**Background**

Small factories and stores move heavy mesh cages between machines, conveyors and stacks, often in old halls with low doors. They have no driver to spare for it. They want a driverless stacker forklift, ordered from a catalogue, that fetches, lifts and stacks these loads by itself.

**Goals**

- Carry 1,000 kg with the load's centre 600 mm from the fork faces.
- Set loads down at any fork height up to 2,700 mm.
- Under a low ceiling, raise the forks to 900 mm without the truck growing taller.
- Travel at 1 m/s or more and lift the rated load at 80 mm/s or more.
- Stop within 15 mm of a called position.
- Work six hours between charges, driving half the time, with 15 full-height lifts an hour.
- Let one person change the battery without a crane.

**Constraints**

- Loads: mesh cages 1,240 mm wide and 1,040 mm deep, on corner feet that leave 100 mm beneath; open-bottomed pallets of 1,000 x 1,200 mm, whose entry is 710 mm across.
- Truck no longer than 2,800 mm and no wider than 1,200 mm. It must pass a 2,500 mm doorway with the forks down.
- Mass without load: 1,300 kg.
- Dry indoor halls with level concrete floors; people walk in the same aisles. ISO 3691-4 applies.
- 100 trucks a year, made to order, at a middle price: cost matters, but safety and uptime come first.
- The maker builds welded industrial trucks. It has no budget for tooling that only pays back over thousands of parts, and a small crew of fitters.

---

Positions along the truck are measured from the front of the mast rails: forks forward, drive end behind.

**1. What the load asks**

I size for 2,500 kg gross, which allows for growth over the mass goal. The load's centre lies 755 mm ahead of the datum. Three cases govern: the rated load at full height, a pick from the floor, and driving laden.

**2. Legs under the load instead of a counterweight**

- A counterbalanced truck would tip about wheels at the mast foot, 725 mm behind the load's centre. To balance 1,000 kg, a 1,300 kg truck needs its own centre 560 mm behind those wheels, and 780 mm with 40 % in reserve. The battery, the heaviest item, sits only 500 mm behind them. Ballast would break the mass goal.
- Legs outside the load must span a 1,240 mm cage. With two 100 mm legs that makes 1,440 mm, against 1,200 allowed.
- So the legs run under the forks. The 100 mm below a cage is shared out: 26 mm ground clearance, a 56 mm leg, 2 mm gap and a 6 mm fork skin. The forks' tops lie at 90 mm, which leaves 10 mm to drive in.

Each leg is S355 plate, 100 mm wide. A bogie load of about 8.3 kN, 555 mm ahead of the leg beam, gives 4.6 kNm / 52.3 cm³ = 88 MPa. One roller per leg would carry 8.3 kN and is rated for 5.4 kN, so a rocking bogie shares the load between two 74 mm rollers.

**3. Forks as channels**

A solid fork cannot come down over a leg. Each fork is a 6 mm skin on two 15 mm flanks, 170 mm wide and 60 mm deep. Half the load at 600 mm gives 2.94 kNm / 24.6 cm³ = 120 MPa at the blade's root. The heel is rolled to R50, because round a tight bend a wide skin carries only at its edges; I estimate 185 MPa there. The pair is 670 mm across, so it enters the 710 mm pallet with 20 mm a side.

**4. Three short mast stages**

The carriage climbs 1,000 mm inside the innermost stage. Its backrest then stands at 2,060 mm, under the 2,100 mm mast. A two-stage mast would need the remaining 1,610 mm from one stage. In 2,055 mm rails that leaves about 320 mm between rollers and some 15 kN on each. Two stages of 1,000 mm keep the middle stage's rollers 800 mm apart, at about 6 kN. The price is more rail and more rollers.

The rails are 150 x 45 mm channels with 12 mm walls. The carriage's rollers are 340 mm apart and carry most: 9.81 kN x 767 mm / 340 mm / 2 = 11 kN each, or 12 kN with the carriage's weight.

**5. One pump, two lifts in sequence**

Two 45 mm plungers push the middle stage, and chains draw the inner stage up at twice its speed. The plungers lift 2 x (1,000 kg load + about 315 kg of carriage and inner stage) + 160 kg = 27.4 kN. Over 3,180 mm² that is 8.6 MPa, or about 9.4 with friction. The relief valve opens at 10.5 MPa. With 35 mm plungers the same load would need 14.2 MPa.

A central 65 mm plunger lifts the carriage through chains at 2:1. With friction it needs about 8 MPa, so it moves first without a sequence valve. The pump's 10 l/min moves either lift at 50 mm/s, and the forks at 100 mm/s. Closed valves hold the load, and every cylinder has a hose-burst valve.

**6. One steered drive wheel**

| | Needed | Given |
|---|---|---|
| Rolling, 2 % of 24.5 kN on a 115 mm radius | 56 Nm | 135 Nm rated |
| Starting at 0.5 m/s² as well | 200 Nm | 330 Nm peak |
| Turning on the spot without load, 0.7 x 6.8 kN x 25 mm | 119 Nm | 215 Nm rated |

The motor gives 1.5 kW at 3,000 rpm through 30:1, so the 230 mm wheel runs at 1.2 m/s. A 400 W servo steers through a 40:1 gearhead and a 20:100 gear pair. A four-point slewing ring carries the drive unit.

Two casters flank the wheel. Rigid ones could lift it off its grip, so each stands on a spring fitted at 0.9 kN. Wheels beside the mast foot run 12 mm clear of the floor and catch the truck if it leans.

**7. Battery out through the side**

A lithium iron phosphate battery of 24 V and 300 Ah holds 7.2 kWh. Driving half the time takes about 0.4 kW on average, the lifts 0.5 and the electronics 0.15: close to seven hours, if the whole charge can be used. It weighs 195 kg and stands on ten rollers, 2 mm above the bay's sill. At 2 % rolling resistance a push of 40 N moves it once its plug is pulled and a door and a stop are off.

**8. Seeing people, finding the place**

A laser on the post finds the position. The axes of two corner scanners lie 5 mm outside the flanks, so the beams sweep along them; a third looks out between the legs. A load on lowered forks hides that one, and the truck may then do only 0.3 m/s. So it travels laden with the forks at 300 mm: the cage's feet hang at 200 mm, 62 mm over the scanners' tops at 138 mm. All fields are then 120 mm wider a side, for the cage. A bumper edge and two stop buttons act on two stop channels, which drop the contactors, lowering valve and brake. The hood is plastic, because steel would screen the antenna beneath it.

**9. Cables and hoses that move**

The motor's leads hang in loops down the steering axis for ±90°. One hose and two cables cross the mast on a pulley; the hose lies on R55 and may be bent to R50. The tie 2 mm above the rim keeps a slack 5 mm cable in its groove.

**Making, at 100 a year**

- Frames, carriage and forks: mostly laser-cut plate, drilled and welded in jigs, then painted. Edges that hands meet are broken first.
- Mast rails: sawn from rolled channel.
- Cylinders: honed tube, chromed rod, turned ends.
- Rim, hood and grip pockets: vacuum-formed ABS with 3° draft. Injection tools would not pay back.
- Steering gears: hobbed, module 3.
- Bought: drive, servo, slewing ring, power pack, battery, scanners, rollers, chains.

**Assembly and service**

1. Weld and paint the chassis; fit bogies, wheels and casters.
2. Fit the electrics' panel, then the gearbox with its wheel from below and the motor from above.
3. Fit power pack, scanners and bumper.
4. Bolt in the outer mast and stand the side cylinders in it.
5. Lower in the middle stage, inner stage and carriage. The inner stage's chain lugs go on once it is down, because they would not pass the middle tie.
6. Fit the battery, doors, deck, post and covers; bleed, set the lift limit and the scanners' fields, and test.

The rear cover comes off with eight screws for work on drive and pump. Long anchors take up chain stretch.

**Check against the brief**

| Target | Verdict |
|---|---|
| 1,000 kg at 600 mm | To be tested: the lift has the force and the forks see about 185 MPa of 355, but proof load and stability are open, and fatigue in the heel's welds has still to be worked out |
| Forks at 2,700 mm | Met in height: 3,090 mm, and 2,800 mm laden, where the height encoders end the lift; whether the truck stands firmly enough there is for the tilt test to show |
| 900 mm under a low ceiling | Met: 1,090 mm |
| Travel 1 m/s | Met: 1.2 m/s, laden too. With the forks at 300 mm, less 100 mm for the cage's feet, the front scanner sees out beneath the load at 200 mm; 0.3 m/s binds only picking up and setting down |
| Lift 80 mm/s | Met: 100 mm/s |
| Stop within 15 mm | To be tested |
| Six hours | Not shown: about seven by estimate, but from a new battery run flat. Six hours take 6.3 of its 7.2 kWh; its maker must confirm that much as it ages, or a larger one go in. Then to be tested |
| Battery change by one person | Met with a roller trolley 105 mm high: 40 N. The trolley isn't in the model yet |
| Cages and pallets | Met in size: 90 mm high, 670 mm across; entering a pallet with 20 mm a side is to be tested |
| Length, width, doorway | Met: 2,501, 1,000 and 2,234 mm |
| 1,300 kg | Missed: the pieces add up to about 1,480 kg. Question to the buyer: may it weigh that? If not, 180 kg must come out of plates and mast rails, and strength and tipping be worked out afresh |
| Level indoor floors | Met; 12 mm under the mast-foot wheels rules out steps |
| ISO 3691-4 | To be tested: stopping distances against the scanners' fields, the stop circuits' performance levels, and stability |
| Middle price | Not costed; bought parts and welding hours must be priced before it enters the catalogue |

Weak spots, of which the first stays open:

- At the mast's full reach the laden truck would tip sideways at about 7°, less 1.7° for the casters' travel. It therefore creeps with the forks above 1,090 mm. The height encoders also end a laden lift at 2,800 mm, 290 mm below that reach and still enough to set down at 2,700. That gains only about 0.5°, so a tilt test must be passed before release. If the truck fails it, the casters' 8 mm of upward travel must be cut, which wins back 1.7° at most, or the inner stage and carriage made lighter.
- The forks are too wide for the short side of a 1,200 x 800 mm pallet.
- Three stages of this closed height could lift higher; I keep the strokes short for roller spacing.

**A tilt test to pass and 180 kg too much**

The model that follows shows the cage at the mast's full reach, 290 mm higher than the truck lifts it in use. No weight has come out of it. The tilt test holds up its release, and so does the mass unless the buyer accepts it.

design.py (build123d, millimetres) builds the pieces and their assembly, and ends with product, the parts list, where each made piece names the folder of its shop programs. Its other words: bodies: what moves as one, the first standing still; joins: how the copies of a body hold; joints: a tree, each at 0 in the pose drawn; stops: copies that meet at the end of a range; couples: gears, screws, belts and cables; rolls: how it runs on the floor; springs: their two ends; cables: drawn only; order: each copy with the way it comes from, and how far; show: about six seconds of the product at work; along: threaded on before the wire is fixed; carries: the load of its use; yearly: how many are made in a year; spec: the ratings, loads, sizes and flows of such a product; drives: what moves each axis; tools: tool points with their payload. Part 1 of 6:

FILE: design.py
"""Driverless high-lift stacker: steered drive wheel, support legs and a three-stage mast with full free lift.

+x points to the drive end, the forks point to -x. Pieces of the mast are drawn at their heights in the closed mast,
and each stage is then raised by its lift.
"""

import functools
from math import acos, asin, atan2, cos, degrees, hypot, radians, sin, sqrt, tan
from typing import NamedTuple

from build123d import *


X = Vector(1, 0, 0)
Y = Vector(0, 1, 0)
Z = Vector(0, 0, 1)
SIDES = (-1, 1)
EDGE_BREAK = 0.4  # open cut edges are ground to this at 45 degrees before welding and painting; small plates are tumbled

# ---------------------------------------------------------------- chassis
CLEARANCE, FLOOR_T = 33, 12
FLOOR = CLEARANCE + FLOOR_T
HALF = 450
SIDE_T = 8
WALL_T = 5
INSIDE = HALF - SIDE_T
DECK, LID_T = 1110, 5
FRONT_X = 256
BULKHEAD_X = 682
BAY_END = 690
SKIRT_X = 725
BAY_X, ROOM_X = FRONT_X + WALL_T, BULKHEAD_X + WALL_T
CORNER_X = 1025
CORNER_R = 170
CORNER_ANGLE = 78
CORNER_FLAT = 12
CORNER_Y = HALF - CORNER_R
BOW_R = CORNER_R + (CORNER_Y - CORNER_FLAT * sin(radians(CORNER_ANGLE))) / cos(radians(CORNER_ANGLE))
BOW_X = CORNER_X + CORNER_FLAT * cos(radians(CORNER_ANGLE)) - (BOW_R - CORNER_R) * sin(radians(CORNER_ANGLE))
SKIRT_TOP = 450
SKIRT_STEP_X = 880
SKIRT_STEP_Z = 80
SCAN_X = 1000
SCAN_GAP_Z = 140
VENT_Y = 155
VENT_Z = 375
VENT = (90, 30)
WINDOW_END = 668
WINDOW_SILL = 103
WINDOW_TOP = 938
NOSE = (20, 215)
NOSE_SLOT_AT = (92, 103)
NOSE_SLOT = (36, 12)
POST_FOOT = (222, 318)
DOOR_PEAK = (509, 425)
DOOR_SLOT_AT = (447, 269)
DOOR_SLOT = (106, 42)
TONGUE_X = (330, 600)
TONGUE_Z = (55, 150)
BUMPER_INSET = 14
BUMPER_PROUD = 20
BUMPER_Z = (27, 51)
CARRIER_DEPTH, CARRIER_BACK, CARRIER_WALL, CARRIER_LIP = 10, 3, 2, 0.8
PILLAR_AT = (1130, 150)
PILLAR = 40
PILLAR_WALL = 3
PILLAR_CLAMP_Z = (500, 850)
BATTERY_GUIDE = 25
BATTERY_GUIDE_WALL = 2
BATTERY_GUIDE_Z = 290
BATTERY_PLAY = 3
BATTERY_X = (BAY_X + BATTERY_GUIDE + BATTERY_PLAY, BULKHEAD_X - BATTERY_GUIDE - BATTERY_PLAY)
BATTERY_HALF, BATTERY_TOP = 385, 790
RAIL_X = (330, 620)
BATTERY_RAIL = (50, 50)
BATTERY_RAIL_WALL = 4
BATTERY_RAIL_HALF = 425
BATTERY_Z = WINDOW_SILL + 2
BED_ROLLER_D, BED_ROLLER_W, BED_PIN_D = 40, 41, 10
BED_ROLLERS, BED_PITCH = 5, 180
BED_Z = BATTERY_Z - BED_ROLLER_D / 2
BATTERY_STOP, BATTERY_STOP_Z, BATTERY_STOP_PLAY = (58, 25, 50), 705, 0.5
PLUG_AT = (-285, 877)
CLEAT = (40, 12)
GROMMET_D, CLAMP_H, CLIP_H, CLAMP_STUD = 50, 32, 8, 5.5
WELD_NUT, WELD_NUT_PILOT = (14, 6.5), (10.5, 0.9)  # DIN 929 M8
POWER_WAY = (-150, 1045)
SIGNAL_WAY = (80, 1045)
HOSE_WAY = (165, 880)
MAST_HOSE_WAY = (0, HOSE_WAY[1])  # on the middle line, far from the chains and their lugs
FRONT_WAY = (375, 1045)
LID_WAY = (403, 190)
PILLAR_WAY = (PILLAR_AT[0], PILLAR_AT[1] + PILLAR / 2 + CLAMP_H)
HARNESS_BAR, HARNESS_PITCH = (30, 8), 200
TRUNK_X, TRUNK_CLAMP_Y, BRANCH_CLAMP_X = 830, (-280, -55, 140, 280), 1000
LOOP_CLAMP_X, LOOP_CLAMP_Y = (900, 866), -90  # the motor's phases and its signal leads
BUZZER_CLAMP_AT = (1040, 70)
WALL_CLAMP_Z, WALL_CLIP_Z = (380, 640), (330, 620, 900)

# ---------------------------------------------------------------- legs and front wheels
OUTER_Y, SHIM_T = 340, 2
CHEEK_Y = OUTER_Y + SHIM_T
LEG_Y = 265
LEG_W = 100
LEG_BOTTOM, LEG_TOP = 26, 82
LEG_ROOT = -38
LEG_TIP = -1050
LEG_TAPER = 280
LEG_POINT = 200
LEG_BEVEL = 25  # above and below the root, for a weld of full penetration
LEG_SLOT = (LEG_Y - LEG_W / 2 - 1, LEG_Y + LEG_W / 2)  # in beam and floor plate
BEAM_W, BEAM_T, BEAM_CLIP_Y = 30, 60, (120, 270)
BEAM_EAR_X, BEAM_EAR_W, WELD_LAND = -85, 30, 8
BOGIE_X, BOGIE_Z = -640, 46
BOGIE_PITCH = 106
BOGIE_T, BOGIE_R, BOGIE_TOP = 6, 18, 75
LEG_ROLLER_D = 74
LEG_ROLLER_W = 70
LEG_AXLE_D, LEG_JOURNAL_D = 20, 16
BOGIE_PLAY = 0.5
LEG_AXLE_L = LEG_ROLLER_W + 2 * (BOGIE_PLAY + BOGIE_T)
LEG_POCKET = (200, LEG_AXLE_L + 2 * BOGIE_PLAY)
CHEEK_X, CHEEK_T, CHEEK_TOP = -10, 15, 780
WHEEL_X = -30
WHEEL_D = 160
WHEEL_LIFT = 12  # the front wheels run clear of the floor, and catch the truck if it leans
WHEEL_Z = WHEEL_D / 2 + WHEEL_LIFT
WHEEL_Y = 372
WHEEL_W = 60
GUARD_HALF = 95
GUARD_TOP = 196
GUARD_T = 5
GUARD_R = 45
GUARD_BOTTOM = 20
TOE_X = WHEEL_X - GUARD_HALF - 6

# ---------------------------------------------------------------- covers and post
COVER_T, COVER_Z = 1.5, (425, 1008)
GRIP_X = 985
GRIP_ANGLE = 76
GRIP_Z = 725
GRIP_H = 290
GRIP_DEPTH = 24
GRIP_WALL = 2.5
GRIP_TURN = 32
GRIP_HALF = 138
GRIP_FLANGE = 16
GRIP_TRIM = 70
GRIP_R = 6
RIM_Z = 1009
RIM_T = 4
RIM_R = 25
RIM_DRAFT = 3
BUTTON_Z = 1052
KEY_X = 865
RESET_X = 965
STOP_ANGLE = 14
SONAR_ANGLE = 62
SONAR_Z = 185
TOP_T, TOP_INSET = 6, 38
HOOP_INSET = 5
HOOP_W = 20
HOOP_T = 8
HOOP_Z = 1005
RIM_SLEEVE, RIM_SLEEVE_FLANGE = (12, RIM_T + 0.5), (20, 1.5)
TOP_Z = DECK - RIM_T
HOOD_X = 403
HOOD_TOP = 1315
HOOD_HALF = (58, 350)
HOOD_SKIRT = 50
HOOD_ANGLE = 62
HOOD_T = 3
HOOD_R = 8
HOOD_DRAFT = 3
HOOD_GAP = 2
HOOD_RUN = (HOOD_TOP - DECK - HOOD_SKIRT) / tan(radians(HOOD_ANGLE))
HOOD_Y = HOOD_HALF[1] + HOOD_RUN
HOOD_BLOCK = (120, 20, 25)
HOOD_SCREW_X = 45
HOOD_SCREW_Z = 14
ANTENNA_AT, ANTENNA_D, ANTENNA_H, ANTENNA_EAR = (HOOD_X, -250), 50, 110, 33
POST_X = 850
POST_DEPTH = 135
POST_HALF = 70
POST_TOP = 2176
POST_T = 3
POST_R = 48
POST_CAP_T, POST_FOOT_T = 6, 15
POST_MID = POST_X + POST_DEPTH / 2
LAMP_X = POST_X + 33
LAMP_W = 54
LAMP_Z = 2010
AMBER_H = 78
RED_H = 120
LAMP_END = 14
CONSOLE_X = (770, 975)
CONSOLE_Y = (85, 290)
CONSOLE_TOP = 1380
CONSOLE_LOW = 1265
CONSOLE_T = 2
CONSOLE_R = 12
CONSOLE_FACE_T = 3
CONSOLE_FOOT_T = 6
SCREEN_AT = (872, 1192)
SCREEN = (150, 100)
SCREEN_BEZEL = 13

# ---------------------------------------------------------------- mast
MAST_TOP = 2100
STAGE_LIFT = 1000
RAM_LIFT = 500
RAIL_DEPTH = 150
RAIL_FLANGE = 45
RAIL_WALL = 12
STAGE_STEP = 50
MIDDLE_Y, INNER_Y, CARRIAGE_Y = (OUTER_Y - k * STAGE_STEP for k in (1, 2, 3))
TRACK_X = RAIL_DEPTH / 2
PAD, PAD_T = (40, 30), 5
MIDDLE_FOOT_T, INNER_FOOT_T = 20, 25
MIDDLE_Z = FLOOR + PAD_T + MIDDLE_FOOT_T
INNER_Z = MIDDLE_Z + PAD_T + INNER_FOOT_T
MIDDLE_TOP = 1980
MIDDLE_TIE_T = 40
MIDDLE_TIE_END = 248
MIDDLE_TIE_HALF = 324
MIDDLE_TIE_Z = MIDDLE_TOP - MIDDLE_TIE_T
PASSING = 3
MIDDLE_ROLLERS = (150, 950)
INNER_ROLLERS = (180, 840)
CARRIAGE_ROLLERS = (190, 530)
ROLLER_PLAY = 0.5
ROLLER_D = RAIL_DEPTH - 2 * RAIL_WALL - ROLLER_PLAY
ROLLER_BORE = 45
ROLLER_RACE = 80
ROLLER_W = 24
STUB_SHOULDER = 4
STUB_D = 58
STUB_SPIGOT = 25
STUB_SPIGOT_L = 10
STUB_END, STUB_BORE, STUB_BORE_L = 33.5, 35, 10
PAD_SHIM_T = 1  # peeled or added to, to set the side play
SIDE_PAD_Z = STUB_END - STUB_BORE_L + PAD_SHIM_T
SIDE_PAD_T = STAGE_STEP - RAIL_WALL - ROLLER_PLAY / 2 - SIDE_PAD_Z
STOP_BLOCK = (60, 25, 30)
STOP_GAP = 3  # left at the upper stops when the cylinders are right out, so that they never pull against the chains
BAND_T = 10
BAND_R = 18
TOP_BAND_END = 345
TOP_BAND_H = 85
TOP_BAND_DEEP = 230
DECK_BAND_Z, BASE_TIE_T = (930, 1090), 20
MAST_BOLT_X = (30, 120)  # the bolts lie beside the side pads' track
MAST_BOLT_Z = (430, 720)  # the bolts lie beside the side pads' track
BAND_BOLT_Y = (-270, -150, 150, 270)  # the bolts go through the bay's front wall
SIDE_RAM_AT = (208, 292)
BRACKET_Z = 1750
BRACKET_T = 15
GUSSET_T = 10
GUSSET_Y = 243
GUSSET_H = 160
CHAIN_X = 195
CHAIN_Y = 160
CHAIN_D = 16
SHEAVE_PITCH = 100
SHEAVE_Z = MIDDLE_TIE_Z - SHEAVE_PITCH / 2 - CHAIN_D / 2 - 4  # so close under the tie that a slack chain can't ride off
SHEAVE_W = 34
PIN_D = 25
SPACER_T = 4
BEARING_BORE = 25  # 6205-2RS
BEARING_D = 52  # 6205-2RS
BEARING_W = 15  # 6205-2RS
BEARING_SEAT = BEARING_D - 0.02  # N7
SHEAVE_STACK, END_FLOAT = 2 * (BEARING_W + SPACER_T), 0.6
HANGER_T = 10
HANGER_R = 28
HANGER_GAP = SHEAVE_STACK + END_FLOAT
HOSE_D, SIGNAL_D = 15, 5
PORT_PITCH = 40
KEEPER_GAP = 2  # over the pulleys' rims: less than half a signal cable
HOSE_PITCH, HOSE_RIM = 125, 148  # the hose may be bent to R50; it lies on R55
HOSE_GROOVE, CABLE_GROOVE = (-8, 16), (9, 12)  # place and width
PULLEY_Y, PULLEY_Z = PORT_PITCH - HOSE_PITCH / 2, MIDDLE_TIE_Z - HOSE_RIM / 2 - KEEPER_GAP
HOSE_DOWN_Y = PULLEY_Y - HOSE_PITCH / 2
LUG_T = 20
LUG_HALF = 23
ANCHOR_LUG_Z = 1000
CHAIN_LUG_T = 25
CHAIN_LUG_X = 78
CHAIN_LUG_BOLTS = (98, 130)
UPRIGHT_T = 10
UPRIGHT_HALF = 50
UPRIGHT_TOP = 1770
UPRIGHT_X = FRONT_X - BAND_T - UPRIGHT_T
BLOCK = (65, 120, 150)
BLOCK_Z = 1520
HOSE_X, CABLE_X = CHAIN_X + HOSE_GROOVE[0], CHAIN_X + CABLE_GROOVE[0]
PORT, PORT_THREAD = 16.66, 1.337  # G3/8
CENTRE_RAM_X = 62
FREE_CHAIN_Y = 80
COLLAR_Z = 600
COLLAR_BOLT_Y = 30
CENTRE_PORT_ANGLE = -90
INNER_TIE, INNER_TOP_T = (12, 80), 20
INNER_TIE_X = RAIL_DEPTH - INNER_TIE[0]
CROSSHEAD = (80, 2 * (FREE_CHAIN_Y - BEARING_W - SPACER_T), 100)
CROSSHEAD_SOCKET = 15
CROSSHEAD_PIN_Z = 39
PULLEY_PITCH, PULLEY_RIM, PULLEY_SLOT = 95, 2 * (CROSSHEAD[2] - CROSSHEAD_PIN_Z - KEEPER_GAP), 8
CROSS_PULLEY_Y = FREE_CHAIN_Y + SHEAVE_STACK
CHAIN_GUARD_Y, CHAIN_GUARD_T, CHAIN_GUARD_SCREW = (-100, 140), 4, 35
WIRE_UNIT = 50
MAST_WIRE_AT = (-10, 1725)
FORK_WIRE_AT = (95, 135)
UPRIGHT_CLAMP_Z = 1750
UPRIGHT_HOSE_Z, UPRIGHT_EDGE_Z = (1000, 1300), (1200, 1480)  # clamps
UNDER_CLAMP_Y = (-10, 60)  # under the inner tie
TIE_CLAMP_Y = (CROSS_PULLEY_Y, 150)
FLOOR_CLAMP_Y = 305


class Ram(NamedTuple):
    """A single-acting plunger cylinder; height runs from its seat to the top of its gland, reach to the top of the closed plunger."""
    rod: float
    tube: float
    wall: float
    neck: float
    thread: float
    height: float
    reach: float
    stroke: float

    @property
    def bore(self):
        return self.tube - 2 * self.wall

    @property
    def neck_z(self):
        return self.height - GLAND_FLANGE - NECK_H

    @property
    def plunger_z(self):
        return self.height - GLAND_FLANGE - GLAND_NOSE - self.stroke + GUIDE_BOSS


BASE_H = 45
BASE_PILOT = 8
BASE_SPIGOT = 30
BASE_SPIGOT_L = 12
BASE_PORT_Z = 24
BASE_BORE = 20
BASE_FLAT = 3
BASE_BEVEL = 3
NECK_H = 60
NECK_SOCKET = 10
NECK_THREAD_L = 18
GLAND_PITCH = 1.5
RELIEF = 4
BLEED_Z = 16.5
GLAND_FLANGE = 18
GLAND_NOSE = 40
SEAL_GROOVE = (1, 8, 4)
WIPER_GROOVE = (12, 16, 3)
WIPER_LAND = 3  # ISO 6195: over the rod's diameter, so that the lip stands out
LEAD_IN = (3, 30)  # ISO 5597: length and angle
ORING_GROOVE = (-34, -30, 2.4)
GUIDE_H = 37
GUIDE_BOSS = 3
GUIDE_SINK = 20
GUIDE_BORE = 12.2
GUIDE_HOLLOW = 2
SIDE_RAM_Z = FLOOR + BASE_TIE_T
SIDE_RAM = Ram(45, 65, 5, 74, 60, 1805, MIDDLE_TIE_Z - SIDE_RAM_Z, STAGE_LIFT)
CENTRE_HEIGHT = BASE_H + BASE_PILOT + GUIDE_H + RAM_LIFT + GLAND_NOSE + GLAND_FLANGE
CENTRE_RAM = Ram(65, 90, 6, 100, 84, CENTRE_HEIGHT, CENTRE_HEIGHT + 25, RAM_LIFT)
CROSSHEAD_Z = INNER_Z + CENTRE_RAM.reach - CROSSHEAD_SOCKET

# ---------------------------------------------------------------- carriage
# The forks come down over the legs and are 670 across: they enter an EPAL 3 pallet, 1,000 x 1,200, whose openings are 710 across.
FORK_TOP = 90
FORK_Y = 250
FORK_T = 60
FORK_W = 170
FORK_L = 1100
FORK_TIP_T, FORK_TIP_L, FORK_TIP_W, FORK_TIP_R = 20, 140, 70, 20
FORK_SKIN, FORK_LEDGE = 6, 6  # the ledge on each flank takes the weld
FORK_BEND = 50  # a wide throat leads the load round the heel
FLANK_T, FLANK_HEEL_R, FLANK_FULL = 15, 30, 300  # it keeps its depth so far from the face
CONDUIT_D, CONDUIT_WALL, CONDUIT_X = 10, 2, (-1040, -180)
BAR_T = 25
BAR_FACE = BEAM_EAR_X - 10
BAR_BACK = BAR_FACE + BAR_T
BAR_BOTTOM, BAR_TOP = 126, 533
FORK_FACE = BAR_FACE - FORK_T
FORK_TIP = Vector(FORK_FACE - FORK_L, 0, FORK_TOP - FORK_TIP_T / 2)
FLANK_Y = (FORK_W - FLANK_T) / 2
CONDUIT_AT = (FORK_Y - FORK_W / 2 + FLANK_T + CONDUIT_D / 2, FORK_TOP - FORK_SKIN - CONDUIT_D / 2)
LOWER_BAR = (FORK_Y + FORK_W / 2, 106)
UPPER_BAR = (428, 113)
CARRIAGE_POST_W = 40
BAR_SLOT = (95, 14)  # in the lower bar's middle; the front scanner stands under it
BAR_CLIP_Y = 140
TIP_SENSOR = (12, 1, 30)  # M12 x 1
FORK_LEAD_X = BAR_BACK + 18
JUNCTION, JUNCTION_X, JUNCTION_EAR = (60, 40, 40), BAR_BACK + 30, 38
PLATE_CLAMP_AT = (BAR_BACK + 42, 70)
CARRIAGE_CHEEK_T = 20
CARRIAGE_CHEEK_END = 120
CARRIAGE_CHEEK_TOP = 590
ANCHOR_PLATE_Z = 160
BACKREST_X = BAR_FACE + 2
BACKREST_BAR = (50, 12)
BACKREST_Z = (205, 1060)
BACKREST_R = 42
BACKREST_MID = 662
BACKREST_PICKET = (30, 12)
PICKETS = 4
BACKREST_BOLT_Z = (445, 495)
CAGE_X = -765
CAGE = (1040, 1240, 1000)
CAGE_FLOOR = 45
CAGE_FOOT = 100
CARTON = (435, 530, 365)

# ---------------------------------------------------------------- drive compartment
DRIVE_X = 970
DRIVE_WHEEL_D = 230
DRIVE_WHEEL_W = 70
WHEEL_PCD = 80
AXLE_Z = DRIVE_WHEEL_D / 2
GEARBOX_Z = 232
GEARBOX_TOP = 270
LAYSHAFT_Y = 80
HELICAL_RATIO = 4
BEVEL_RATIO = 7.5
MODULE = 3
RING_TEETH = 100
PINION_TEETH = 20
RING_W = 20
PINION_W = 24
BACKLASH = 0.2
STEER_Y = -MODULE * (RING_TEETH + PINION_TEETH) / 2
SLEW_BORE = 180
SLEW_RACE = 240
SLEW_D = 286
SLEW_H = 35
SLEW_STEP = 4
SLEW_INNER_PCD = 206
SLEW_OUTER_PCD = 264
SLEW_Z = GEARBOX_TOP + RING_W
SLEW_TOP, SLEW_PILOT = SLEW_Z + SLEW_STEP + SLEW_H, 2
PLATE_Z, PLATE_T = SLEW_TOP - SLEW_PILOT, 15
PLATE_TOP = PLATE_Z + PLATE_T
MOTOR_D = 134
MOTOR_FLANGE = 170
MOTOR_FLANGE_T = 12
MOTOR_PCD = 153
MOTOR_TOP = 560
MOTOR_SHAFT = 20
BRAKE_D = 116
BRAKE_H = 50
BRAKE_PCD = 102
ENCODER_D = 58
ENCODER_H = 36
ENCODER_PCD = 70
ARM, ARM_Z, ARM_SCREW_Z = (6, 60), (495, 715), (508, 532)
ARM_CLAMP_Y, ARM_CLAMP_Z = (-13, 18), 700  # the motor's phases and its signal leads
ANGLE_TEETH, ANGLE_GEAR_Z, ANGLE_GEAR_W = 18, GEARBOX_TOP + 7, 8  # the steering sensor's measuring gear
ANGLE_Y = MODULE * (RING_TEETH + ANGLE_TEETH) / 2
ANGLE_NOSE, ANGLE_FLANGE, ANGLE_BOLTS, ANGLE_TOP = 64, 74, 58, PLATE_TOP + 55
STEER_NOSE = 68
STEER_FLANGE = 90
STEER_BOLTS = 72
STEER_SHAFT = 20
KEY = (6, 6, 32)
PINION_HUB = (40, 14)
PINION_Z = GEARBOX_TOP - (PINION_W - RING_W) / 2
NIP_T = 2
NIP_HALF = 50
NIP_FOOT = 75
NIP_SCREW = 64
NIP_Y = (-220, -149)
NIP_TONGUE = -122
NIP_BOTTOM = 262
CASTER_AT = (820, 290)
CASTER_D = 150
CASTER_W = 58
CASTER_TRAIL = 35
CASTER_BOLTS = 90
CASTER_BUMP, CASTER_DROP = 8, 5
CASTER_WIRE, CASTER_COIL, CASTER_FITTED, CASTER_FREE = 8, 58, 82, 98  # six active coils, 55 N/mm: 0.9 kN on each castor
SCANNER_AT = (1055, HALF + 5)  # the axis stands outside the flank, so that the beam sweeps along it
SCANNER_D, SCANNER_W = 100, 90
SHELF_T, SHELF_GAP, SHELF_BACK = 5, 8, 110
SHELF_BOLTS = [(-35, 65), (35, 65), (0, 95)]  # along and inward from the scanner's axis
SHELF_Z = FLOOR + SHELF_GAP
FRONT_SCANNER_X = LEG_ROOT - 1 - SCANNER_W / 2
SCANNER_BASE_H = 40
SCANNER_H = 80
PUMP_AT = (815, 290)
PUMP_Z = 640
MANIFOLD = (130, 130, 80)
PUMP_BRACKET_T = 4
PUMP_BRACKET_HALF = 62
PUMP_BRACKET_FOOT = 125
PUMP_BRACKET_H = 76
PANEL_Y = (-420, 115)
PANEL_Z = (475, 1000)
PANEL_T = 5
PANEL_GAP = 8
PANEL_X = ROOM_X + PANEL_GAP + PANEL_T


class Device(NamedTuple):
    """A bought electrical unit with a mounting ear above and below: its middle on the panel, and its case."""
    y: float
    z: float
    width: float
    height: float
    depth: float


EAR, EAR_T = 18, 5
INVERTER = Device(-300, 600, 155, 160, 75)
STEER_DRIVER = Device(0, 570, 110, 110, 45)
CONVERTER = Device(0, 725, 120, 80, 45)
CONTACTOR = Device(-150, 730, 70, 80, 65)
MAIN_FUSE = Device(-250, 880, 50, 100, 35)
SAFETY_UNIT = Device(-130, 890, 100, 110, 80)
KEY_RELAY = Device(-240, 755, 45, 50, 50)
FUSE_BLOCK, COMPUTER = Device(-135, 575, 60, 80, 35), Device(0, 0, 140, 200, 55)
BOARD_AT = (20, 880)
BOARD = (130, 100)
BOARD_T = 1.6
BOARD_HOLES = (120, 90)
STANDOFF_H = 12

MIDDLE, INNER = Pos(0, 0, STAGE_LIFT), Pos(0, 0, 2 * STAGE_LIFT)
RAM, CARRIAGE = INNER * Pos(0, 0, RAM_LIFT), INNER * Pos(0, 0, 2 * RAM_LIFT)
DRIVE = Pos(DRIVE_X, 0, 0)


# ================================================================ sketches and features
def outline(corners, on=Plane.XY):
    """A closed outline through corners (u, v), or (u, v, radius) where it is rounded."""
    with BuildSketch() as sketch:
        with BuildLine():
            Polyline([corner[:2] for corner in corners], close=True)
        make_face()
        for u, v, radius in (corner for corner in corners if len(corner) == 3):
            fillet(sketch.vertices().sort_by_distance((u, v, 0))[0], radius)
    return on * sketch.sketch


def both_halves(corners):
    """The corners of one half, followed by their mirror images about the u axis."""
    return [*corners, *((u, -v, *radius) for u, v, *radius in reversed(corners))]


def both_hands(corners):
    """The corners of one half, followed by their mirror images about the v axis."""
    return [*corners, *((-u, v, *radius) for u, v, *radius in reversed(corners))]


def level(z):
    """Sketch plane in (x, y)."""
    return Plane.XY.offset(z)


def lengthwise(y):
    """Sketch plane in (x, z); it extrudes toward -y."""
    return Plane.XZ.offset(-y)


def crosswise(x):
    """Sketch plane in (y, z); it extrudes toward +x."""
    return Plane.YZ.offset(x)


def block(xs, ys, zs, mode=Mode.ADD):
    """A box between two values on each axis."""
    with Locations((min(xs), min(ys), min(zs))):
        Box(*(abs(b - a) for a, b in (xs, ys, zs)), align=Align.MIN, mode=mode)


def boss(d, length, at=(0, 0, 0), along=Z, mode=Mode.ADD):
    """A cylinder that starts at a point."""
    with Locations(Plane(at, z_dir=along)):
        Cylinder(d / 2, length, align=(Align.CENTER, Align.CENTER, Align.MIN), mode=mode)


def recess(d, length, at=(0, 0, 0), along=Z):
    boss(d, length, at, along, Mode.SUBTRACT)


def turned(profile, mode=Mode.ADD):
    """Revolves a profile of (diameter, z) or (diameter, z, radius) about Z."""
    revolve(outline([(d / 2, *rest) for d, *rest in profile], Plane.XZ), Axis.Z, mode=mode)


def about(half):
    return -half, half


def circle_of(d, count, start=0):
    """Points (x, y) evenly spaced on a pitch circle."""
    return [(d / 2 * cos(radians(start + 360 * k / count)), d / 2 * sin(radians(start + 360 * k / count))) for k in range(count)]


def square_of(pitch, x=0, y=0):
    return [(x + i * pitch / 2, y + j * pitch / 2) for i in SIDES for j in SIDES]


@functools.cache
def body_plan(inset, start, z=0):
    """The body seen from above, behind x = start: straight sides, round corners and a bowed back."""
    turn, radius = radians(CORNER_ANGLE), CORNER_R - inset
    side = Vector(CORNER_X, CORNER_Y + radius)
    corner = Vector(CORNER_X + radius * sin(turn), CORNER_Y + radius * cos(turn))
    bow = corner + Vector(cos(turn), -sin(turn)) * CORNER_FLAT
    with BuildSketch() as plan:
        with BuildLine():
            for s in SIDES:
                Line((start, s * side.Y), (side.X, s * side.Y))
                TangentArc((side.X, s * side.Y), (corner.X, s * corner.Y), tangent=X)
                Line((corner.X, s * corner.Y), (bow.X, s * bow.Y))
            ThreePointArc(bow, (BOW_X + BOW_R - inset, 0), (bow.X, -bow.Y))
            Line((start, -side.Y), (start, side.Y))
        make_face()
    return level(z) * plan.sketch


def on_side(x, z, s, inset=0):
    """A point on the body's side and the way into it; on_corner and on_bow likewise."""
    return Vector(x, s * (HALF - inset), z), -s * Y


def on_corner(angle, z, s, inset=0):
    out = Vector(sin(radians(angle)), s * cos(radians(angle)))
    return Vector(CORNER_X, s * CORNER_Y, z) + out * (CORNER_R - inset), -out


def on_bow(y, z, inset=0):
    out = Vector(sqrt(BOW_R**2 - y**2), y) / BOW_R
    return Vector(BOW_X, 0, z) + out * (BOW_R - inset), -out


# ================================================================ drilled and tapped holes
PITCH = {3: 0.5, 4: 0.7, 5: 0.8, 6: 1, 8: 1.25, 10: 1.5, 12: 1.75, 16: 2, PORT: PORT_THREAD}
TAP_DRILL = {3: 2.5, 4: 3.3, 5: 4.2, 6: 5, 8: 6.8, 10: 8.5, 12: 10.2, 16: 14, PORT: 15.25}
FREE = {3: 3.4, 4: 4.5, 5: 5.5, 6: 6.6, 8: 9, 10: 11, 12: 13.5, 16: 17.5}
SUNK_HEAD = 2.24  # ISO 10642: head over thread diameter
DRILL_POINT = 0.3  # 118 degrees: length of the point over the diameter


class Drilling(NamedTuple):
    """A hole from a point on the surface: full diameter d to depth, a thread to tap_depth (fine: its pitch), a countersink of diameter sink."""
    at: Vector
    along: Vector
    d: float
    depth: float
    tap: float = 0
    tap_depth: float = 0
    sink: float = 0
    reamed: bool = False
    fine: float = 0


def drilled(at, along, d, depth, **more):
    return Drilling(Vector(at), along, d, depth, **more)


def clear(at, along, thread, wall, sunk=False):
    """A clearance hole through a wall."""
    return Drilling(Vector(at), along, FREE[thread], wall + 1, sink=SUNK_HEAD * thread if sunk else 0)


def tapped(at, along, thread, depth):
    """A blind thread; the drill goes three pitches further."""
    return Drilling(Vector(at), along, TAP_DRILL[thread], depth + 3 * PITCH[thread], thread, depth)


def tapped_through(at, along, thread, wall):
    return tapped(at, along, thread, wall + 2 * PITCH[thread])


def hole_form(hole):
    mouth = [(0, -1), (hole.sink, -1), (hole.sink, 0), (hole.d, (hole.sink - hole.d) / 2)] if hole.sink else [(0, -1), (hole.tap or hole.d, -1)]
    thread = [(hole.tap, hole.tap_depth), (hole.d, hole.tap_depth)] if hole.tap else []
    profile = [*mouth, *thread, (hole.d, hole.depth), (0, hole.depth + DRILL_POINT * hole.d)]
    return Plane(hole.at, z_dir=hole.along) * Solid.revolve(Face(Wire.make_polygon([(d / 2, 0, z) for d, z in profile])), 360, Axis.Z)


def drill(holes):
    add([hole_form(hole) for hole in holes], mode=Mode.SUBTRACT)


def pointing(at, way):
    """The place of a piece whose own +Z points that way."""
    return Location(Plane(Vector(at), z_dir=way))


def seats(holes, place=Location(), above=0):
    """The places of the screws for these holes, their heads that far above the holes' mouths."""
    return [place * pointing(hole.at - hole.along * above, -hole.along) for hole in holes]


def threads(holes):
    """The tapped holes of a bought unit."""
    return [{"male": False, "d": h.tap, "pitch": PITCH[h.tap], "from": list(h.at), "to": list(h.at + h.along * h.tap_depth)} for h in holes if h.tap]


# ================================================================ chassis
SCANNER_SCREWS = [(-30, 0), (30, 0)]
SCANNER_HOLES = [clear((FRONT_SCANNER_X + v, u, CLEARANCE), Z, 5, FLOOR_T, sunk=True) for u, v in SCANNER_SCREWS]
FLOOR_SHELF_HOLES = [tapped_through((SCANNER_AT[0] + u, s * (SCANNER_AT[1] - v), FLOOR), -Z, 8, FLOOR_T) for s in SIDES for u, v in SHELF_BOLTS]
BUMPER_POINTS = [*(on_side(950, CLEARANCE + FLOOR_T / 2, s, BUMPER_INSET) for s in SIDES),
                 *(on_bow(y, CLEARANCE + FLOOR_T / 2, BUMPER_INSET) for y in (-260, 0, 260))]
BUMPER_HOLES = [tapped(*point, 5, 14) for point in BUMPER_POINTS]
FLOOR_CLAMP_HOLES = [tapped_through((SCANNER_AT[0], s * FLOOR_CLAMP_Y, FLOOR), -Z, 6, FLOOR_T) for s in SIDES]
FLOOR_HOLES = SCANNER_HOLES + FLOOR_SHELF_HOLES + BUMPER_HOLES + FLOOR_CLAMP_HOLES


def leg_slot(front):
    """The corners of the slot that takes a leg's root, in an edge at x = front."""
    return [(front, LEG_SLOT[0]), (LEG_ROOT, LEG_SLOT[0]), (LEG_ROOT, LEG_SLOT[1]), (front, LEG_SLOT[1])]


def make_floor_plate():
    """Carries mast, battery and scanners; the drive wheel and the casters turn in its openings."""
    cheek, tongue, front = CHEEK_Y + CHEEK_T, SCANNER_D / 2 + 5, BEAM_EAR_X - WELD_LAND
    with BuildPart() as part:
        with BuildSketch(level(CLEARANCE)):
            add(outline(both_halves([(TOE_X, tongue, 25), (front, tongue, 10), *leg_slot(front), (front, CHEEK_Y), (TOE_X, CHEEK_Y), (TOE_X, cheek),
                                     (WHEEL_X + GUARD_HALF, cheek), (WHEEL_X + GUARD_HALF, HALF - 2), (SKIRT_STEP_X, HALF - 2)])))
            add(body_plan(BUMPER_INSET, SKIRT_STEP_X))
            with Locations((DRIVE_X, 0)):
                Circle(165, mode=Mode.SUBTRACT)
            with Locations(*((CASTER_AT[0], s * CASTER_AT[1]) for s in SIDES)):
                Circle(120, mode=Mode.SUBTRACT)
            with Locations((sum(RAIL_X) / 2, 0)):
                RectangleRounded(230, 740, 40, mode=Mode.SUBTRACT)  # under the battery
        extrude(amount=FLOOR_T)
        drill(FLOOR_HOLES)
    return part.part


SHELF_SCANNER_HOLES = [clear((u, v, 0), Z, 5, SHELF_T, sunk=True) for u, v in SCANNER_SCREWS]


def make_scanner_shelf():
    """Stands on three spacers and holds a corner scanner out over the bumper."""
    with BuildPart() as part:
        with BuildSketch():
            with Locations((0, -SCANNER_W / 2)):
                RectangleRounded(SCANNER_D, SCANNER_W / 2 + SHELF_BACK, 25, align=(Align.CENTER, Align.MIN))
            with Locations(*SHELF_BOLTS):
                Circle(FREE[8] / 2, mode=Mode.SUBTRACT)
        extrude(amount=SHELF_T)
        drill(SHELF_SCANNER_HOLES)
    return part.part


COVER_SCREW_X = 708
COVER_SCREW_Z = (500, 965)
DOOR_SCREW_X = (370, 560)
DOOR_SCREW_Z = 76
SIDE_FRAME_HOLES = [*(tapped_through((COVER_SCREW_X, 0, z), Y, 5, SIDE_T) for z in COVER_SCREW_Z),
                    *(clear((x, 0, DOOR_SCREW_Z), Y, 6, SIDE_T) for x in DOOR_SCREW_X)]


def make_side_frame():
    """The side of the battery bay, with the nose that runs down to the front wheel."""
    wheel_back = WHEEL_X + GUARD_HALF
    with BuildPart() as part:
        extrude(outline([(wheel_back, FLOOR), (SKIRT_X, FLOOR), (SKIRT_X, COVER_Z[1]), (BAY_END, COVER_Z[1]), (BAY_END, DECK), (242, DECK, 5),
                         (242, 1035), (231, 1035, 5), (231, 915), (POST_FOOT[0], 890), POST_FOOT, NOSE, (NOSE[0] - 5, GUARD_TOP),
                         (wheel_back, GUARD_TOP, GUARD_R)],
                        lengthwise(0)), SIDE_T, dir=Y)
        extrude(outline([(BAY_X, WINDOW_SILL, 6), (WINDOW_END, WINDOW_SILL, 6), (WINDOW_END, WINDOW_TOP, 25), (BAY_X, WINDOW_TOP, 25)],
                        lengthwise(0)), SIDE_T, dir=Y, mode=Mode.SUBTRACT)
        with BuildSketch(lengthwise(SIDE_T)):
            with Locations(NOSE_SLOT_AT):
                SlotOverall(*NOSE_SLOT)
        extrude(amount=SIDE_T, mode=Mode.SUBTRACT)
        drill(SIDE_FRAME_HOLES)
    return part.part


def make_door():
    """Closes the foot of the bay; with it off, the battery rolls out sideways."""
    gap, front = 1.5, POST_FOOT[1] + (DOOR_PEAK[1] - POST_FOOT[1]) * (BAY_X - POST_FOOT[0]) / (DOOR_PEAK[0] - POST_FOOT[0])
    with BuildPart() as part:
        with BuildSketch(lengthwise(0)):
            add(outline([(BAY_X + gap, WINDOW_SILL + gap, 6), (WINDOW_END - gap, WINDOW_SILL + gap, 6), (WINDOW_END - gap, DOOR_PEAK[1]),
                         (*DOOR_PEAK, 200), (BAY_X + gap, front)]))
            with Locations(DOOR_SLOT_AT):
                RectangleRounded(*DOOR_SLOT, 16, mode=Mode.SUBTRACT)
        extrude(amount=SIDE_T, dir=Y)
    return part.part


TONGUE_HOLES = [tapped_through((x, 0, DOOR_SCREW_Z), Y, 6, SIDE_T) for x in DOOR_SCREW_X]


def make_door_tongue():
    with BuildPart() as part:
        extrude(outline([(TONGUE_X[0], TONGUE_Z[0], 10), (TONGUE_X[1], TONGUE_Z[0], 10), (TONGUE_X[1], TONGUE_Z[1], 10),
                         (TONGUE_X[0], TONGUE_Z[1], 10)], lengthwise(0)), SIDE_T, dir=Y)
        drill(TONGUE_HOLES)
    return part.part


def nut_hole(at):
    """Takes the pilot of a weld nut on the wall's far side."""
    return drilled(at, -X, WELD_NUT_PILOT[0], WALL_T + 1)


def bay_wall(x, ways, holes):
    with BuildPart() as part:
        with BuildSketch(crosswise(x)):
            with Locations((0, FLOOR)):
                Rectangle(2 * INSIDE, DECK - LID_T - FLOOR, align=(Align.CENTER, Align.MIN))
            with Locations(*ways):
                Circle(GROMMET_D / 2, mode=Mode.SUBTRACT)
        extrude(amount=WALL_T)
        drill(holes)
    return part.part


BAND_Z = sum(DECK_BAND_Z) / 2
BATTERY_STOP_Y = BATTERY_HALF + BATTERY_STOP_PLAY + BATTERY_STOP[1] / 2
STOP_SCREW_PITCH = 26
PLUG_SCREW_PITCH = 35
WALL_BOLT_HOLES = [clear((BAY_X, y, BAND_Z), -X, 10, WALL_T) for y in BAND_BOLT_Y]
WALL_STOP_HOLES = [nut_hole((BAY_X, s * BATTERY_STOP_Y, BATTERY_STOP_Z + k * STOP_SCREW_PITCH / 2)) for s in SIDES for k in SIDES]
WALL_PLUG_HOLES = [tapped_through((BAY_X, PLUG_AT[0] + 25, PLUG_AT[1] + k * PLUG_SCREW_PITCH / 2), -X, 5, WALL_T) for k in SIDES]
WALL_CLAMP_HOLES = [tapped_through((FRONT_X, s * PORT_PITCH, z), X, 6, WALL_T) for s in SIDES for z in WALL_CLAMP_Z]
WALL_CLIP_HOLES = [tapped_through((FRONT_X, FRONT_WAY[0], z), X, 6, WALL_T) for z in WALL_CLIP_Z]
FRONT_WALL_HOLES = WALL_BOLT_HOLES + WALL_STOP_HOLES + WALL_PLUG_HOLES + WALL_CLAMP_HOLES + WALL_CLIP_HOLES


def make_front_wall():
    return bay_wall(FRONT_X, [SIGNAL_WAY, MAST_HOSE_WAY, FRONT_WAY], FRONT_WALL_HOLES)


PANEL_CORNERS = [(y, z) for y in (PANEL_Y[0] + 18, PANEL_Y[1] - 18) for z in (PANEL_Z[0] + 18, PANEL_Z[1] - 18)]
PUMP_FEET = [(PUMP_AT[1] + s * (PUMP_BRACKET_FOOT - 20), PUMP_Z + k * 22) for s in SIDES for k in SIDES]
BULKHEAD_PANEL_HOLES = [nut_hole((ROOM_X, *point)) for point in PANEL_CORNERS]
BULKHEAD_PUMP_HOLES = [nut_hole((ROOM_X, *point)) for point in PUMP_FEET]
BULKHEAD_HOLES = BULKHEAD_PANEL_HOLES + BULKHEAD_PUMP_HOLES


def make_bulkhead():
    return bay_wall(BULKHEAD_X, [POWER_WAY, SIGNAL_WAY, HOSE_WAY], BULKHEAD_HOLES)


COVER_HEM_Z, BUTTON_HOLE = 437, 22.5
SKIRT_SCREW_POINTS = [*(on_side(930, COVER_HEM_Z, s) for s in SIDES), *(on_bow(y, COVER_HEM_Z) for y in (-230, 230))]
SONAR_POINTS = [on_corner(SONAR_ANGLE, SONAR_Z, s) for s in SIDES]
SKIRT_HOLES = [*(tapped_through(*point, 5, SIDE_T) for point in SKIRT_SCREW_POINTS),
               *(drilled(*point, BUTTON_HOLE, SIDE_T + 2) for point in SONAR_POINTS)]


def make_skirt():
    """Rolled round the drive end, and raised there so that the scanners look out under it."""
    with BuildPart() as part:
        extrude(body_plan(0, SKIRT_X, FLOOR), SKIRT_TOP - FLOOR, dir=Z)
        extrude(body_plan(SIDE_T, BAY_END, FLOOR), SKIRT_TOP - FLOOR, dir=Z, mode=Mode.SUBTRACT)
        rise, far = SKIRT_STEP_Z - FLOOR, BOW_X + BOW_R + 10
        extrude(outline([(SKIRT_STEP_X, FLOOR), (far, FLOOR), (far, SCAN_GAP_Z), (SCAN_X, SCAN_GAP_Z), (SCAN_X, SKIRT_STEP_Z),
                         (SKIRT_STEP_X + rise, SKIRT_STEP_Z)], lengthwise(0)),
                HALF + 1, both=True, mode=Mode.SUBTRACT)
        for s in SIDES:
            at, inward = on_bow(s * VENT_Y, VENT_Z)
            with BuildSketch(Plane(at, x_dir=Z.cross(inward), z_dir=inward)):
                RectangleRounded(*VENT, 11)
            extrude(amount=2 * SIDE_T, both=True, mode=Mode.SUBTRACT)
        drill(SKIRT_HOLES)
    return part.part


SLEW_OUTER_POINTS, SLEW_INNER_POINTS = circle_of(SLEW_OUTER_PCD, 8, 22.5), circle_of(SLEW_INNER_PCD, 8, 22.5)
PLATE_SLEW_HOLES = [clear((DRIVE_X + x, y, PLATE_TOP), -Z, 8, PLATE_T) for x, y in SLEW_OUTER_POINTS]
PLATE_STEER_HOLES = [tapped_through((*point, PLATE_TOP), -Z, 6, PLATE_T) for point in square_of(STEER_BOLTS, DRIVE_X, STEER_Y)]
PLATE_CASTER_HOLES = [clear((*point, PLATE_TOP), -Z, 10, PLATE_T) for s in SIDES for point in square_of(CASTER_BOLTS, CASTER_AT[0], s * CASTER_AT[1])]
PLATE_GUARD_HOLES = [tapped_through((DRIVE_X + s * NIP_SCREW, STEER_Y, PLATE_Z), Z, 5, PLATE_T) for s in SIDES]
PLATE_SENSOR_HOLES = [tapped_through((*point, PLATE_TOP), -Z, 6, PLATE_T) for point in square_of(ANGLE_BOLTS, DRIVE_X, ANGLE_Y)]
DRIVE_PLATE_HOLES = PLATE_SLEW_HOLES + PLATE_STEER_HOLES + PLATE_CASTER_HOLES + PLATE_GUARD_HOLES + PLATE_SENSOR_HOLES
MOTOR_WAY_D, SLEW_SEAT = 220, SLEW_D + 0.1
PLATE_SEATS = {"steering motor": (STEER_Y, STEER_NOSE + 0.05), "steering sensor": (ANGLE_Y, ANGLE_NOSE + 0.05)}


def drive_plate_plan(spare=0):
    with BuildSketch() as plan:
        add(body_plan(SIDE_T, ROOM_X))
        with Locations((DRIVE_X, 0)):
            Circle(MOTOR_WAY_D / 2, mode=Mode.SUBTRACT)
        for y, d in PLATE_SEATS.values():
            with Locations((DRIVE_X, y)):
                Circle(d / 2 - spare, mode=Mode.SUBTRACT)
        with Locations(*((PILLAR_WAY[0], s * PILLAR_WAY[1]) for s in SIDES)):
            Circle(GROMMET_D / 2, mode=Mode.SUBTRACT)
    return level(PLATE_Z) * plan.sketch


def make_drive_plate():
    """A faced recess centres the slewing ring and bored seats the steering motor and sensor: they set the gears' centre distances"""
    with BuildPart() as part:
        extrude(drive_plate_plan(), PLATE_T, dir=Z)
        recess(SLEW_SEAT, SLEW_PILOT, (DRIVE_X, 0, PLATE_Z))
        drill(DRIVE_PLATE_HOLES)
    return part.part


def box_tube(w, h, wall, length):
    with BuildPart() as part:
        with BuildSketch():
            RectangleRounded(w, h, 2 * wall)
            RectangleRounded(w - 2 * wall, h - 2 * wall, wall, mode=Mode.SUBTRACT)
        extrude(amount=length)
    return part.part


PILLAR_L = TOP_Z - TOP_T - PLATE_TOP
PILLAR_CLAMP_HOLES = [tapped_through((0, -PILLAR / 2, z - PLATE_TOP), Y, 6, PILLAR_WALL) for z in PILLAR_CLAMP_Z]
PILLAR_HOLES = [*PILLAR_CLAMP_HOLES, drilled((0, -PILLAR / 2, 60), Y, 6, PILLAR_WALL + 1)]  # the last is a weld vent


def make_pillar():
    with BuildPart() as part:
        add(box_tube(PILLAR, PILLAR, PILLAR_WALL, PILLAR_L))
        drill(PILLAR_HOLES)
    return part.part


def make_cover_hoop():
    """Backs the rear cover's top edge and the rim's lower edge against knocks; two ears brace it on the pillars"""
    ear = PILLAR_AT[0] + PILLAR / 2
    with BuildPart() as part:
        with BuildSketch(level(HOOP_Z)):
            add(body_plan(HOOP_INSET, ROOM_X))
            add(body_plan(HOOP_INSET + HOOP_W, BULKHEAD_X), mode=Mode.SUBTRACT)
            with Locations(*((ear, s * PILLAR_AT[1]) for s in SIDES)):
                Rectangle(on_bow(PILLAR_AT[1], 0, HOOP_INSET + HOOP_W / 2)[0].X - ear, HOOP_W, align=(Align.MIN, Align.CENTER))
            with Locations(*((ROOM_X, s * HALF) for s in SIDES)):
                Rectangle(2 * (SKIRT_X + 1 - ROOM_X), 2 * SIDE_T, mode=Mode.SUBTRACT)
        extrude(amount=HOOP_T)
    return part.part


def make_battery_guide():
    """One on each wall keeps the battery from sliding when the truck brakes"""
    return box_tube(BATTERY_GUIDE, BATTERY_GUIDE, BATTERY_GUIDE_WALL, 2 * BATTERY_RAIL_HALF)


BED_PLACES = [(k - (BED_ROLLERS - 1) / 2) * BED_PITCH for k in range(BED_ROLLERS)]

BATTERY_RAIL_HOLES = [drilled((x, -BATTERY_RAIL[0] / 2, BED_Z - FLOOR), Y, BED_PIN_D, BATTERY_RAIL[0] + 3, reamed=True) for x in BED_PLACES]


def make_battery_rail():
    """A channel whose rollers carry the battery just over the sill"""
    (width, height), wall = BATTERY_RAIL, BATTERY_RAIL_WALL
    with BuildPart() as part:
        extrude(outline(both_hands([(width / 2, 0), (width / 2, height), (width / 2 - wall, height), (width / 2 - wall, wall)]), crosswise(0)),
                BATTERY_RAIL_HALF, both=True)
        drill(BATTERY_RAIL_HOLES)
    return part.part


BAY_L = BULKHEAD_X - BAY_X
HARNESS_BAR_HOLES = [tapped_through((k * HARNESS_PITCH / 2, 0, 0), Z, 6, HARNESS_BAR[1]) for k in SIDES]


def make_harness_bar():
    """Spans the bay over the battery; cables or the hose hang under it in clamps"""
    with BuildPart() as part:
        Box(BAY_L, *HARNESS_BAR, align=(Align.CENTER, Align.CENTER, Align.MIN))
        drill(HARNESS_BAR_HOLES)
    return part.part


STOP_HOLES = [clear((BATTERY_STOP[0], 0, k * STOP_SCREW_PITCH / 2), -X, 8, BATTERY_STOP[0]) for k in SIDES]


def make_battery_stop():
    with BuildPart() as part:
        Box(*BATTERY_STOP, align=(Align.MIN, Align.CENTER, Align.CENTER))
        drill(STOP_HOLES)
    return part.part


LID_SCREW_X, LID_SCREW_Y = (BAY_X + CLEAT[0], BULKHEAD_X - CLEAT[0]), INSIDE - CLEAT[0] / 2 - 4
CLEAT_HOLES = [tapped_through((x - BAY_X - BAY_L / 2, 4, CLEAT[1]), -Z, 6, CLEAT[1]) for x in LID_SCREW_X]


def make_lid_cleat():
    with BuildPart() as part:
        Box(BAY_L, *CLEAT, align=(Align.CENTER, Align.CENTER, Align.MIN))
        drill(CLEAT_HOLES)
    return part.part


POST_BOLTS = [(POST_MID + i * 36, j * 40) for i in SIDES for j in SIDES]
CONSOLE_INSET = 16
CONSOLE_SCREWS = [(x, y) for x in (CONSOLE_X[0] + CONSOLE_INSET, CONSOLE_X[1] - CONSOLE_INSET)
                  for y in (CONSOLE_Y[0] + CONSOLE_INSET, CONSOLE_Y[1] - CONSOLE_INSET)]
CONSOLE_WAY = (sum(CONSOLE_X) / 2, sum(CONSOLE_Y) / 2)
CONSOLE_WAY_D = 24
POST_WAY_D = 44
RIM_SCREWS = [(x, s * y) for x, y in ((730, 370), (1110, 270)) for s in SIDES]
TOP_POST_HOLES = [clear((*point, TOP_Z - TOP_T), Z, 10, TOP_T) for point in POST_BOLTS]
TOP_CONSOLE_HOLES = [clear((*point, TOP_Z - TOP_T), Z, 5, TOP_T) for point in CONSOLE_SCREWS]
TOP_RIM_HOLES = [tapped_through((*point, TOP_Z), -Z, 6, TOP_T) for point in RIM_SCREWS]
TRUNK_CLAMP_HOLES, LOOP_CLAMP_HOLES, BRANCH_CLAMP_HOLES, BUZZER_CLAMP_HOLES = (
    [tapped_through((*point, TOP_Z - TOP_T), Z, 6, TOP_T) for point in points]
    for points in ([(TRUNK_X, y) for y in TRUNK_CLAMP_Y], [(x, LOOP_CLAMP_Y) for x in LOOP_CLAMP_X],
                   [(BRANCH_CLAMP_X, s * PILLAR_WAY[1]) for s in SIDES], [BUZZER_CLAMP_AT]))
TOP_PLATE_HOLES = [*TOP_POST_HOLES, *TOP_CONSOLE_HOLES, *TOP_RIM_HOLES, *TRUNK_CLAMP_HOLES, *LOOP_CLAMP_HOLES, *BRANCH_CLAMP_HOLES,
                   *BUZZER_CLAMP_HOLES]


def make_top_plate():
    with BuildPart() as part:
        with BuildSketch(level(TOP_Z - TOP_T)):
            add(body_plan(TOP_INSET, ROOM_X))
            with Locations((POST_MID, 0)):
                Circle(POST_WAY_D / 2, mode=Mode.SUBTRACT)
            with Locations(CONSOLE_WAY):
                Circle(CONSOLE_WAY_D / 2, mode=Mode.SUBTRACT)
        extrude(amount=TOP_T)
        drill(TOP_PLATE_HOLES)
    return part.part


WHEEL_SPIGOT = 25
CHEEK_BOLT_HOLES = [clear((x, 0, z), Y, 12, CHEEK_T) for z in MAST_BOLT_Z for x in MAST_BOLT_X]
MAST_CHEEK_HOLES = [*CHEEK_BOLT_HOLES, drilled((WHEEL_X, 0, WHEEL_Z), Y, WHEEL_SPIGOT, CHEEK_T + 1)]


def make_mast_cheek():
    """Ties leg beam, floor and front wall together, and takes the mast's bolts and the front wheel."""
    with BuildPart() as part:
        extrude(outline([(TOE_X, FLOOR), (FRONT_X, FLOOR), (FRONT_X, CHEEK_TOP), (CHEEK_X, CHEEK_TOP, 8), (CHEEK_X, GUARD_TOP + 4, 10),
                         (TOE_X, GUARD_TOP + 4, GUARD_R + 4)], lengthwise(0)), CHEEK_T, dir=Y)
        drill(MAST_CHEEK_HOLES)
    return part.part


def make_mast_shim():
    """Lies between cheek and outer rail; its thickness is chosen to suit the two weldments"""
    with BuildPart() as part:
        with BuildSketch(lengthwise(0)):
            with Locations((TRACK_X, sum(MAST_BOLT_Z) / 2)):
                RectangleRounded(RAIL_DEPTH - 10, MAST_BOLT_Z[1] - MAST_BOLT_Z[0] + 60, 5)
            with Locations(*((x, z) for x in MAST_BOLT_X for z in MAST_BOLT_Z)):
                Circle(8, mode=Mode.SUBTRACT)
        extrude(amount=SHIM_T, dir=Y)
    return part.part


LEG_ROLLER_Z = LEG_ROLLER_D / 2
LEG_POCKET_TOP = 78
LEG_POCKET_R = 12
LEG_TIP_Z = (58, 70)
LEG_TIP_W = 28
LEG_TIP_R = 12
LEG_LOCK_HOLES = [tapped_through((BOGIE_X, s * (LEG_W + LEG_POCKET[1]) / 4, LEG_BOTTOM), Z, 4, BOGIE_Z - LEG_AXLE_D / 2 - LEG_BOTTOM) for s in SIDES]
LEG_PIN_MOUTH = LEG_AXLE_D + 2 * EDGE_BREAK  # countersunk from both sides
LEG_HOLES = [drilled((BOGIE_X, -LEG_W / 2, BOGIE_Z), Y, LEG_AXLE_D, LEG_W + 3, reamed=True, sink=LEG_PIN_MOUTH),
             drilled((BOGIE_X, LEG_W / 2, BOGIE_Z), -Y, LEG_AXLE_D - 1, 1, sink=LEG_PIN_MOUTH), *LEG_LOCK_HOLES]
LEG_PROFILE = [(LEG_ROOT - LEG_BEVEL, LEG_BOTTOM), (LEG_ROOT, LEG_BOTTOM + LEG_BEVEL), (LEG_ROOT, LEG_TOP - LEG_BEVEL),
               (LEG_ROOT - LEG_BEVEL, LEG_TOP), (LEG_TIP + LEG_POINT / 2, LEG_TOP, 400), (LEG_TIP, LEG_TIP_Z[1]), (LEG_TIP, LEG_TIP_Z[0]),
               (LEG_TIP + LEG_TAPER, LEG_BOTTOM, 200)]


def make_leg():
    """Tapered to a point; its root is bevelled for the weld, and a bogie with two rollers lies in a pocket on its underside"""
    with BuildPart() as part:
        extrude(outline(LEG_PROFILE, lengthwise(0)), LEG_W / 2, both=True)
        extrude(outline(both_halves([(LEG_ROOT, LEG_W / 2), (LEG_TIP + LEG_POINT, LEG_W / 2), (LEG_TIP, LEG_TIP_W / 2, LEG_TIP_R)])), LEG_TOP + 1,
                dir=Z, mode=Mode.INTERSECT)
        with BuildSketch():
            with Locations((BOGIE_X, 0)):
                RectangleRounded(*LEG_POCKET, LEG_POCKET_R)
        extrude(amount=LEG_POCKET_TOP, mode=Mode.SUBTRACT)
        drill(LEG_HOLES)
    return part.part


BEAM_TOP = FLOOR + BEAM_T
BEAM_CLIP_HOLES = [tapped((LEG_ROOT + BEAM_W / 2, y, BEAM_TOP), -Z, 6, 10) for y in BEAM_CLIP_Y]


def make_leg_beam():
    """Lies across the mast's foot; its ears lap both sides of each leg's root and take the moment to the cheeks"""
    ear = LEG_SLOT[0] - BEAM_EAR_W
    with BuildPart() as part:
        with BuildSketch(level(FLOOR)):
            add(outline(both_halves([(LEG_ROOT, ear, 15), (BEAM_EAR_X, ear), *leg_slot(BEAM_EAR_X), (BEAM_EAR_X, CHEEK_Y),
                                     (LEG_ROOT + BEAM_W, CHEEK_Y)])))
            with Locations(*((LEG_ROOT, s * y) for s in SIDES for y in LEG_SLOT)):
                Circle(5, mode=Mode.SUBTRACT)
        extrude(amount=BEAM_T)
        drill(BEAM_CLIP_HOLES)
    return part.part


BOGIE_AXLES = [(k * BOGIE_PITCH / 2, LEG_ROLLER_Z - BOGIE_Z) for k in SIDES]
BOGIE_HOLES = [drilled((x, -BOGIE_T / 2, z), Y, d, BOGIE_T + 3, reamed=True)
               for d, points in ((LEG_JOURNAL_D, BOGIE_AXLES), (LEG_AXLE_D, [(0, 0)])) for x, z in points]
BOGIE_HORN = (BOGIE_PITCH / 2 + 4, BOGIE_TOP - BOGIE_Z)
BOGIE_TILT = round(degrees(asin((LEG_POCKET_TOP - BOGIE_Z) / hypot(*BOGIE_HORN)) - atan2(*BOGIE_HORN[::-1])), 2)


def make_bogie_plate():
    """Two of them share a leg's load between its rollers; their upper corners stop on the pocket's roof"""
    (x, z), reach = BOGIE_AXLES[1], BOGIE_R
    with BuildPart() as part:
        extrude(outline(both_hands([(x + reach, z - reach, reach - 2), (x + reach, z + reach, reach), BOGIE_HORN]), lengthwise(0)),
                BOGIE_T / 2, both=True)
        drill(BOGIE_HOLES)
    return part.part


def make_leg_axle():
    """Its ends are pressed through the bogie plates, up to its shoulders; the pocket's walls keep the plates on"""
    d, journal, end, shoulder, lead = LEG_AXLE_D - 0.01, LEG_JOURNAL_D + 0.04, LEG_AXLE_L / 2, LEG_AXLE_L / 2 - BOGIE_T, 0.4
    half = [(0, end), (journal - 2 * lead, end), (journal, end - lead), (journal, shoulder), (d - 2 * lead, shoulder), (d, shoulder - lead)]
    with BuildPart() as part:
        turned(both_halves(half))
    return part.part


def make_bogie_pin():
    return dowel(LEG_AXLE_D - 0.05, LEG_W)


GUARD_W = INSIDE - CHEEK_Y - CHEEK_T


def arch(half, top, radius, bottom):
    return both_hands([(half, bottom), (half, top, radius)])


def make_wheel_guard():
    with BuildPart() as part:
        extrude(outline(arch(GUARD_HALF, GUARD_TOP, GUARD_R, FLOOR), lengthwise(0)), GUARD_W / 2, both=True)
        extrude(outline(arch(GUARD_HALF - GUARD_T, GUARD_TOP - GUARD_T, GUARD_R - GUARD_T, 0), lengthwise(0)), GUARD_W, both=True, mode=Mode.SUBTRACT)
    return part.part


WHEEL_COVER_HOLES = [clear((0, -SIDE_T, WHEEL_Z), Y, 8, SIDE_T, sunk=True)]
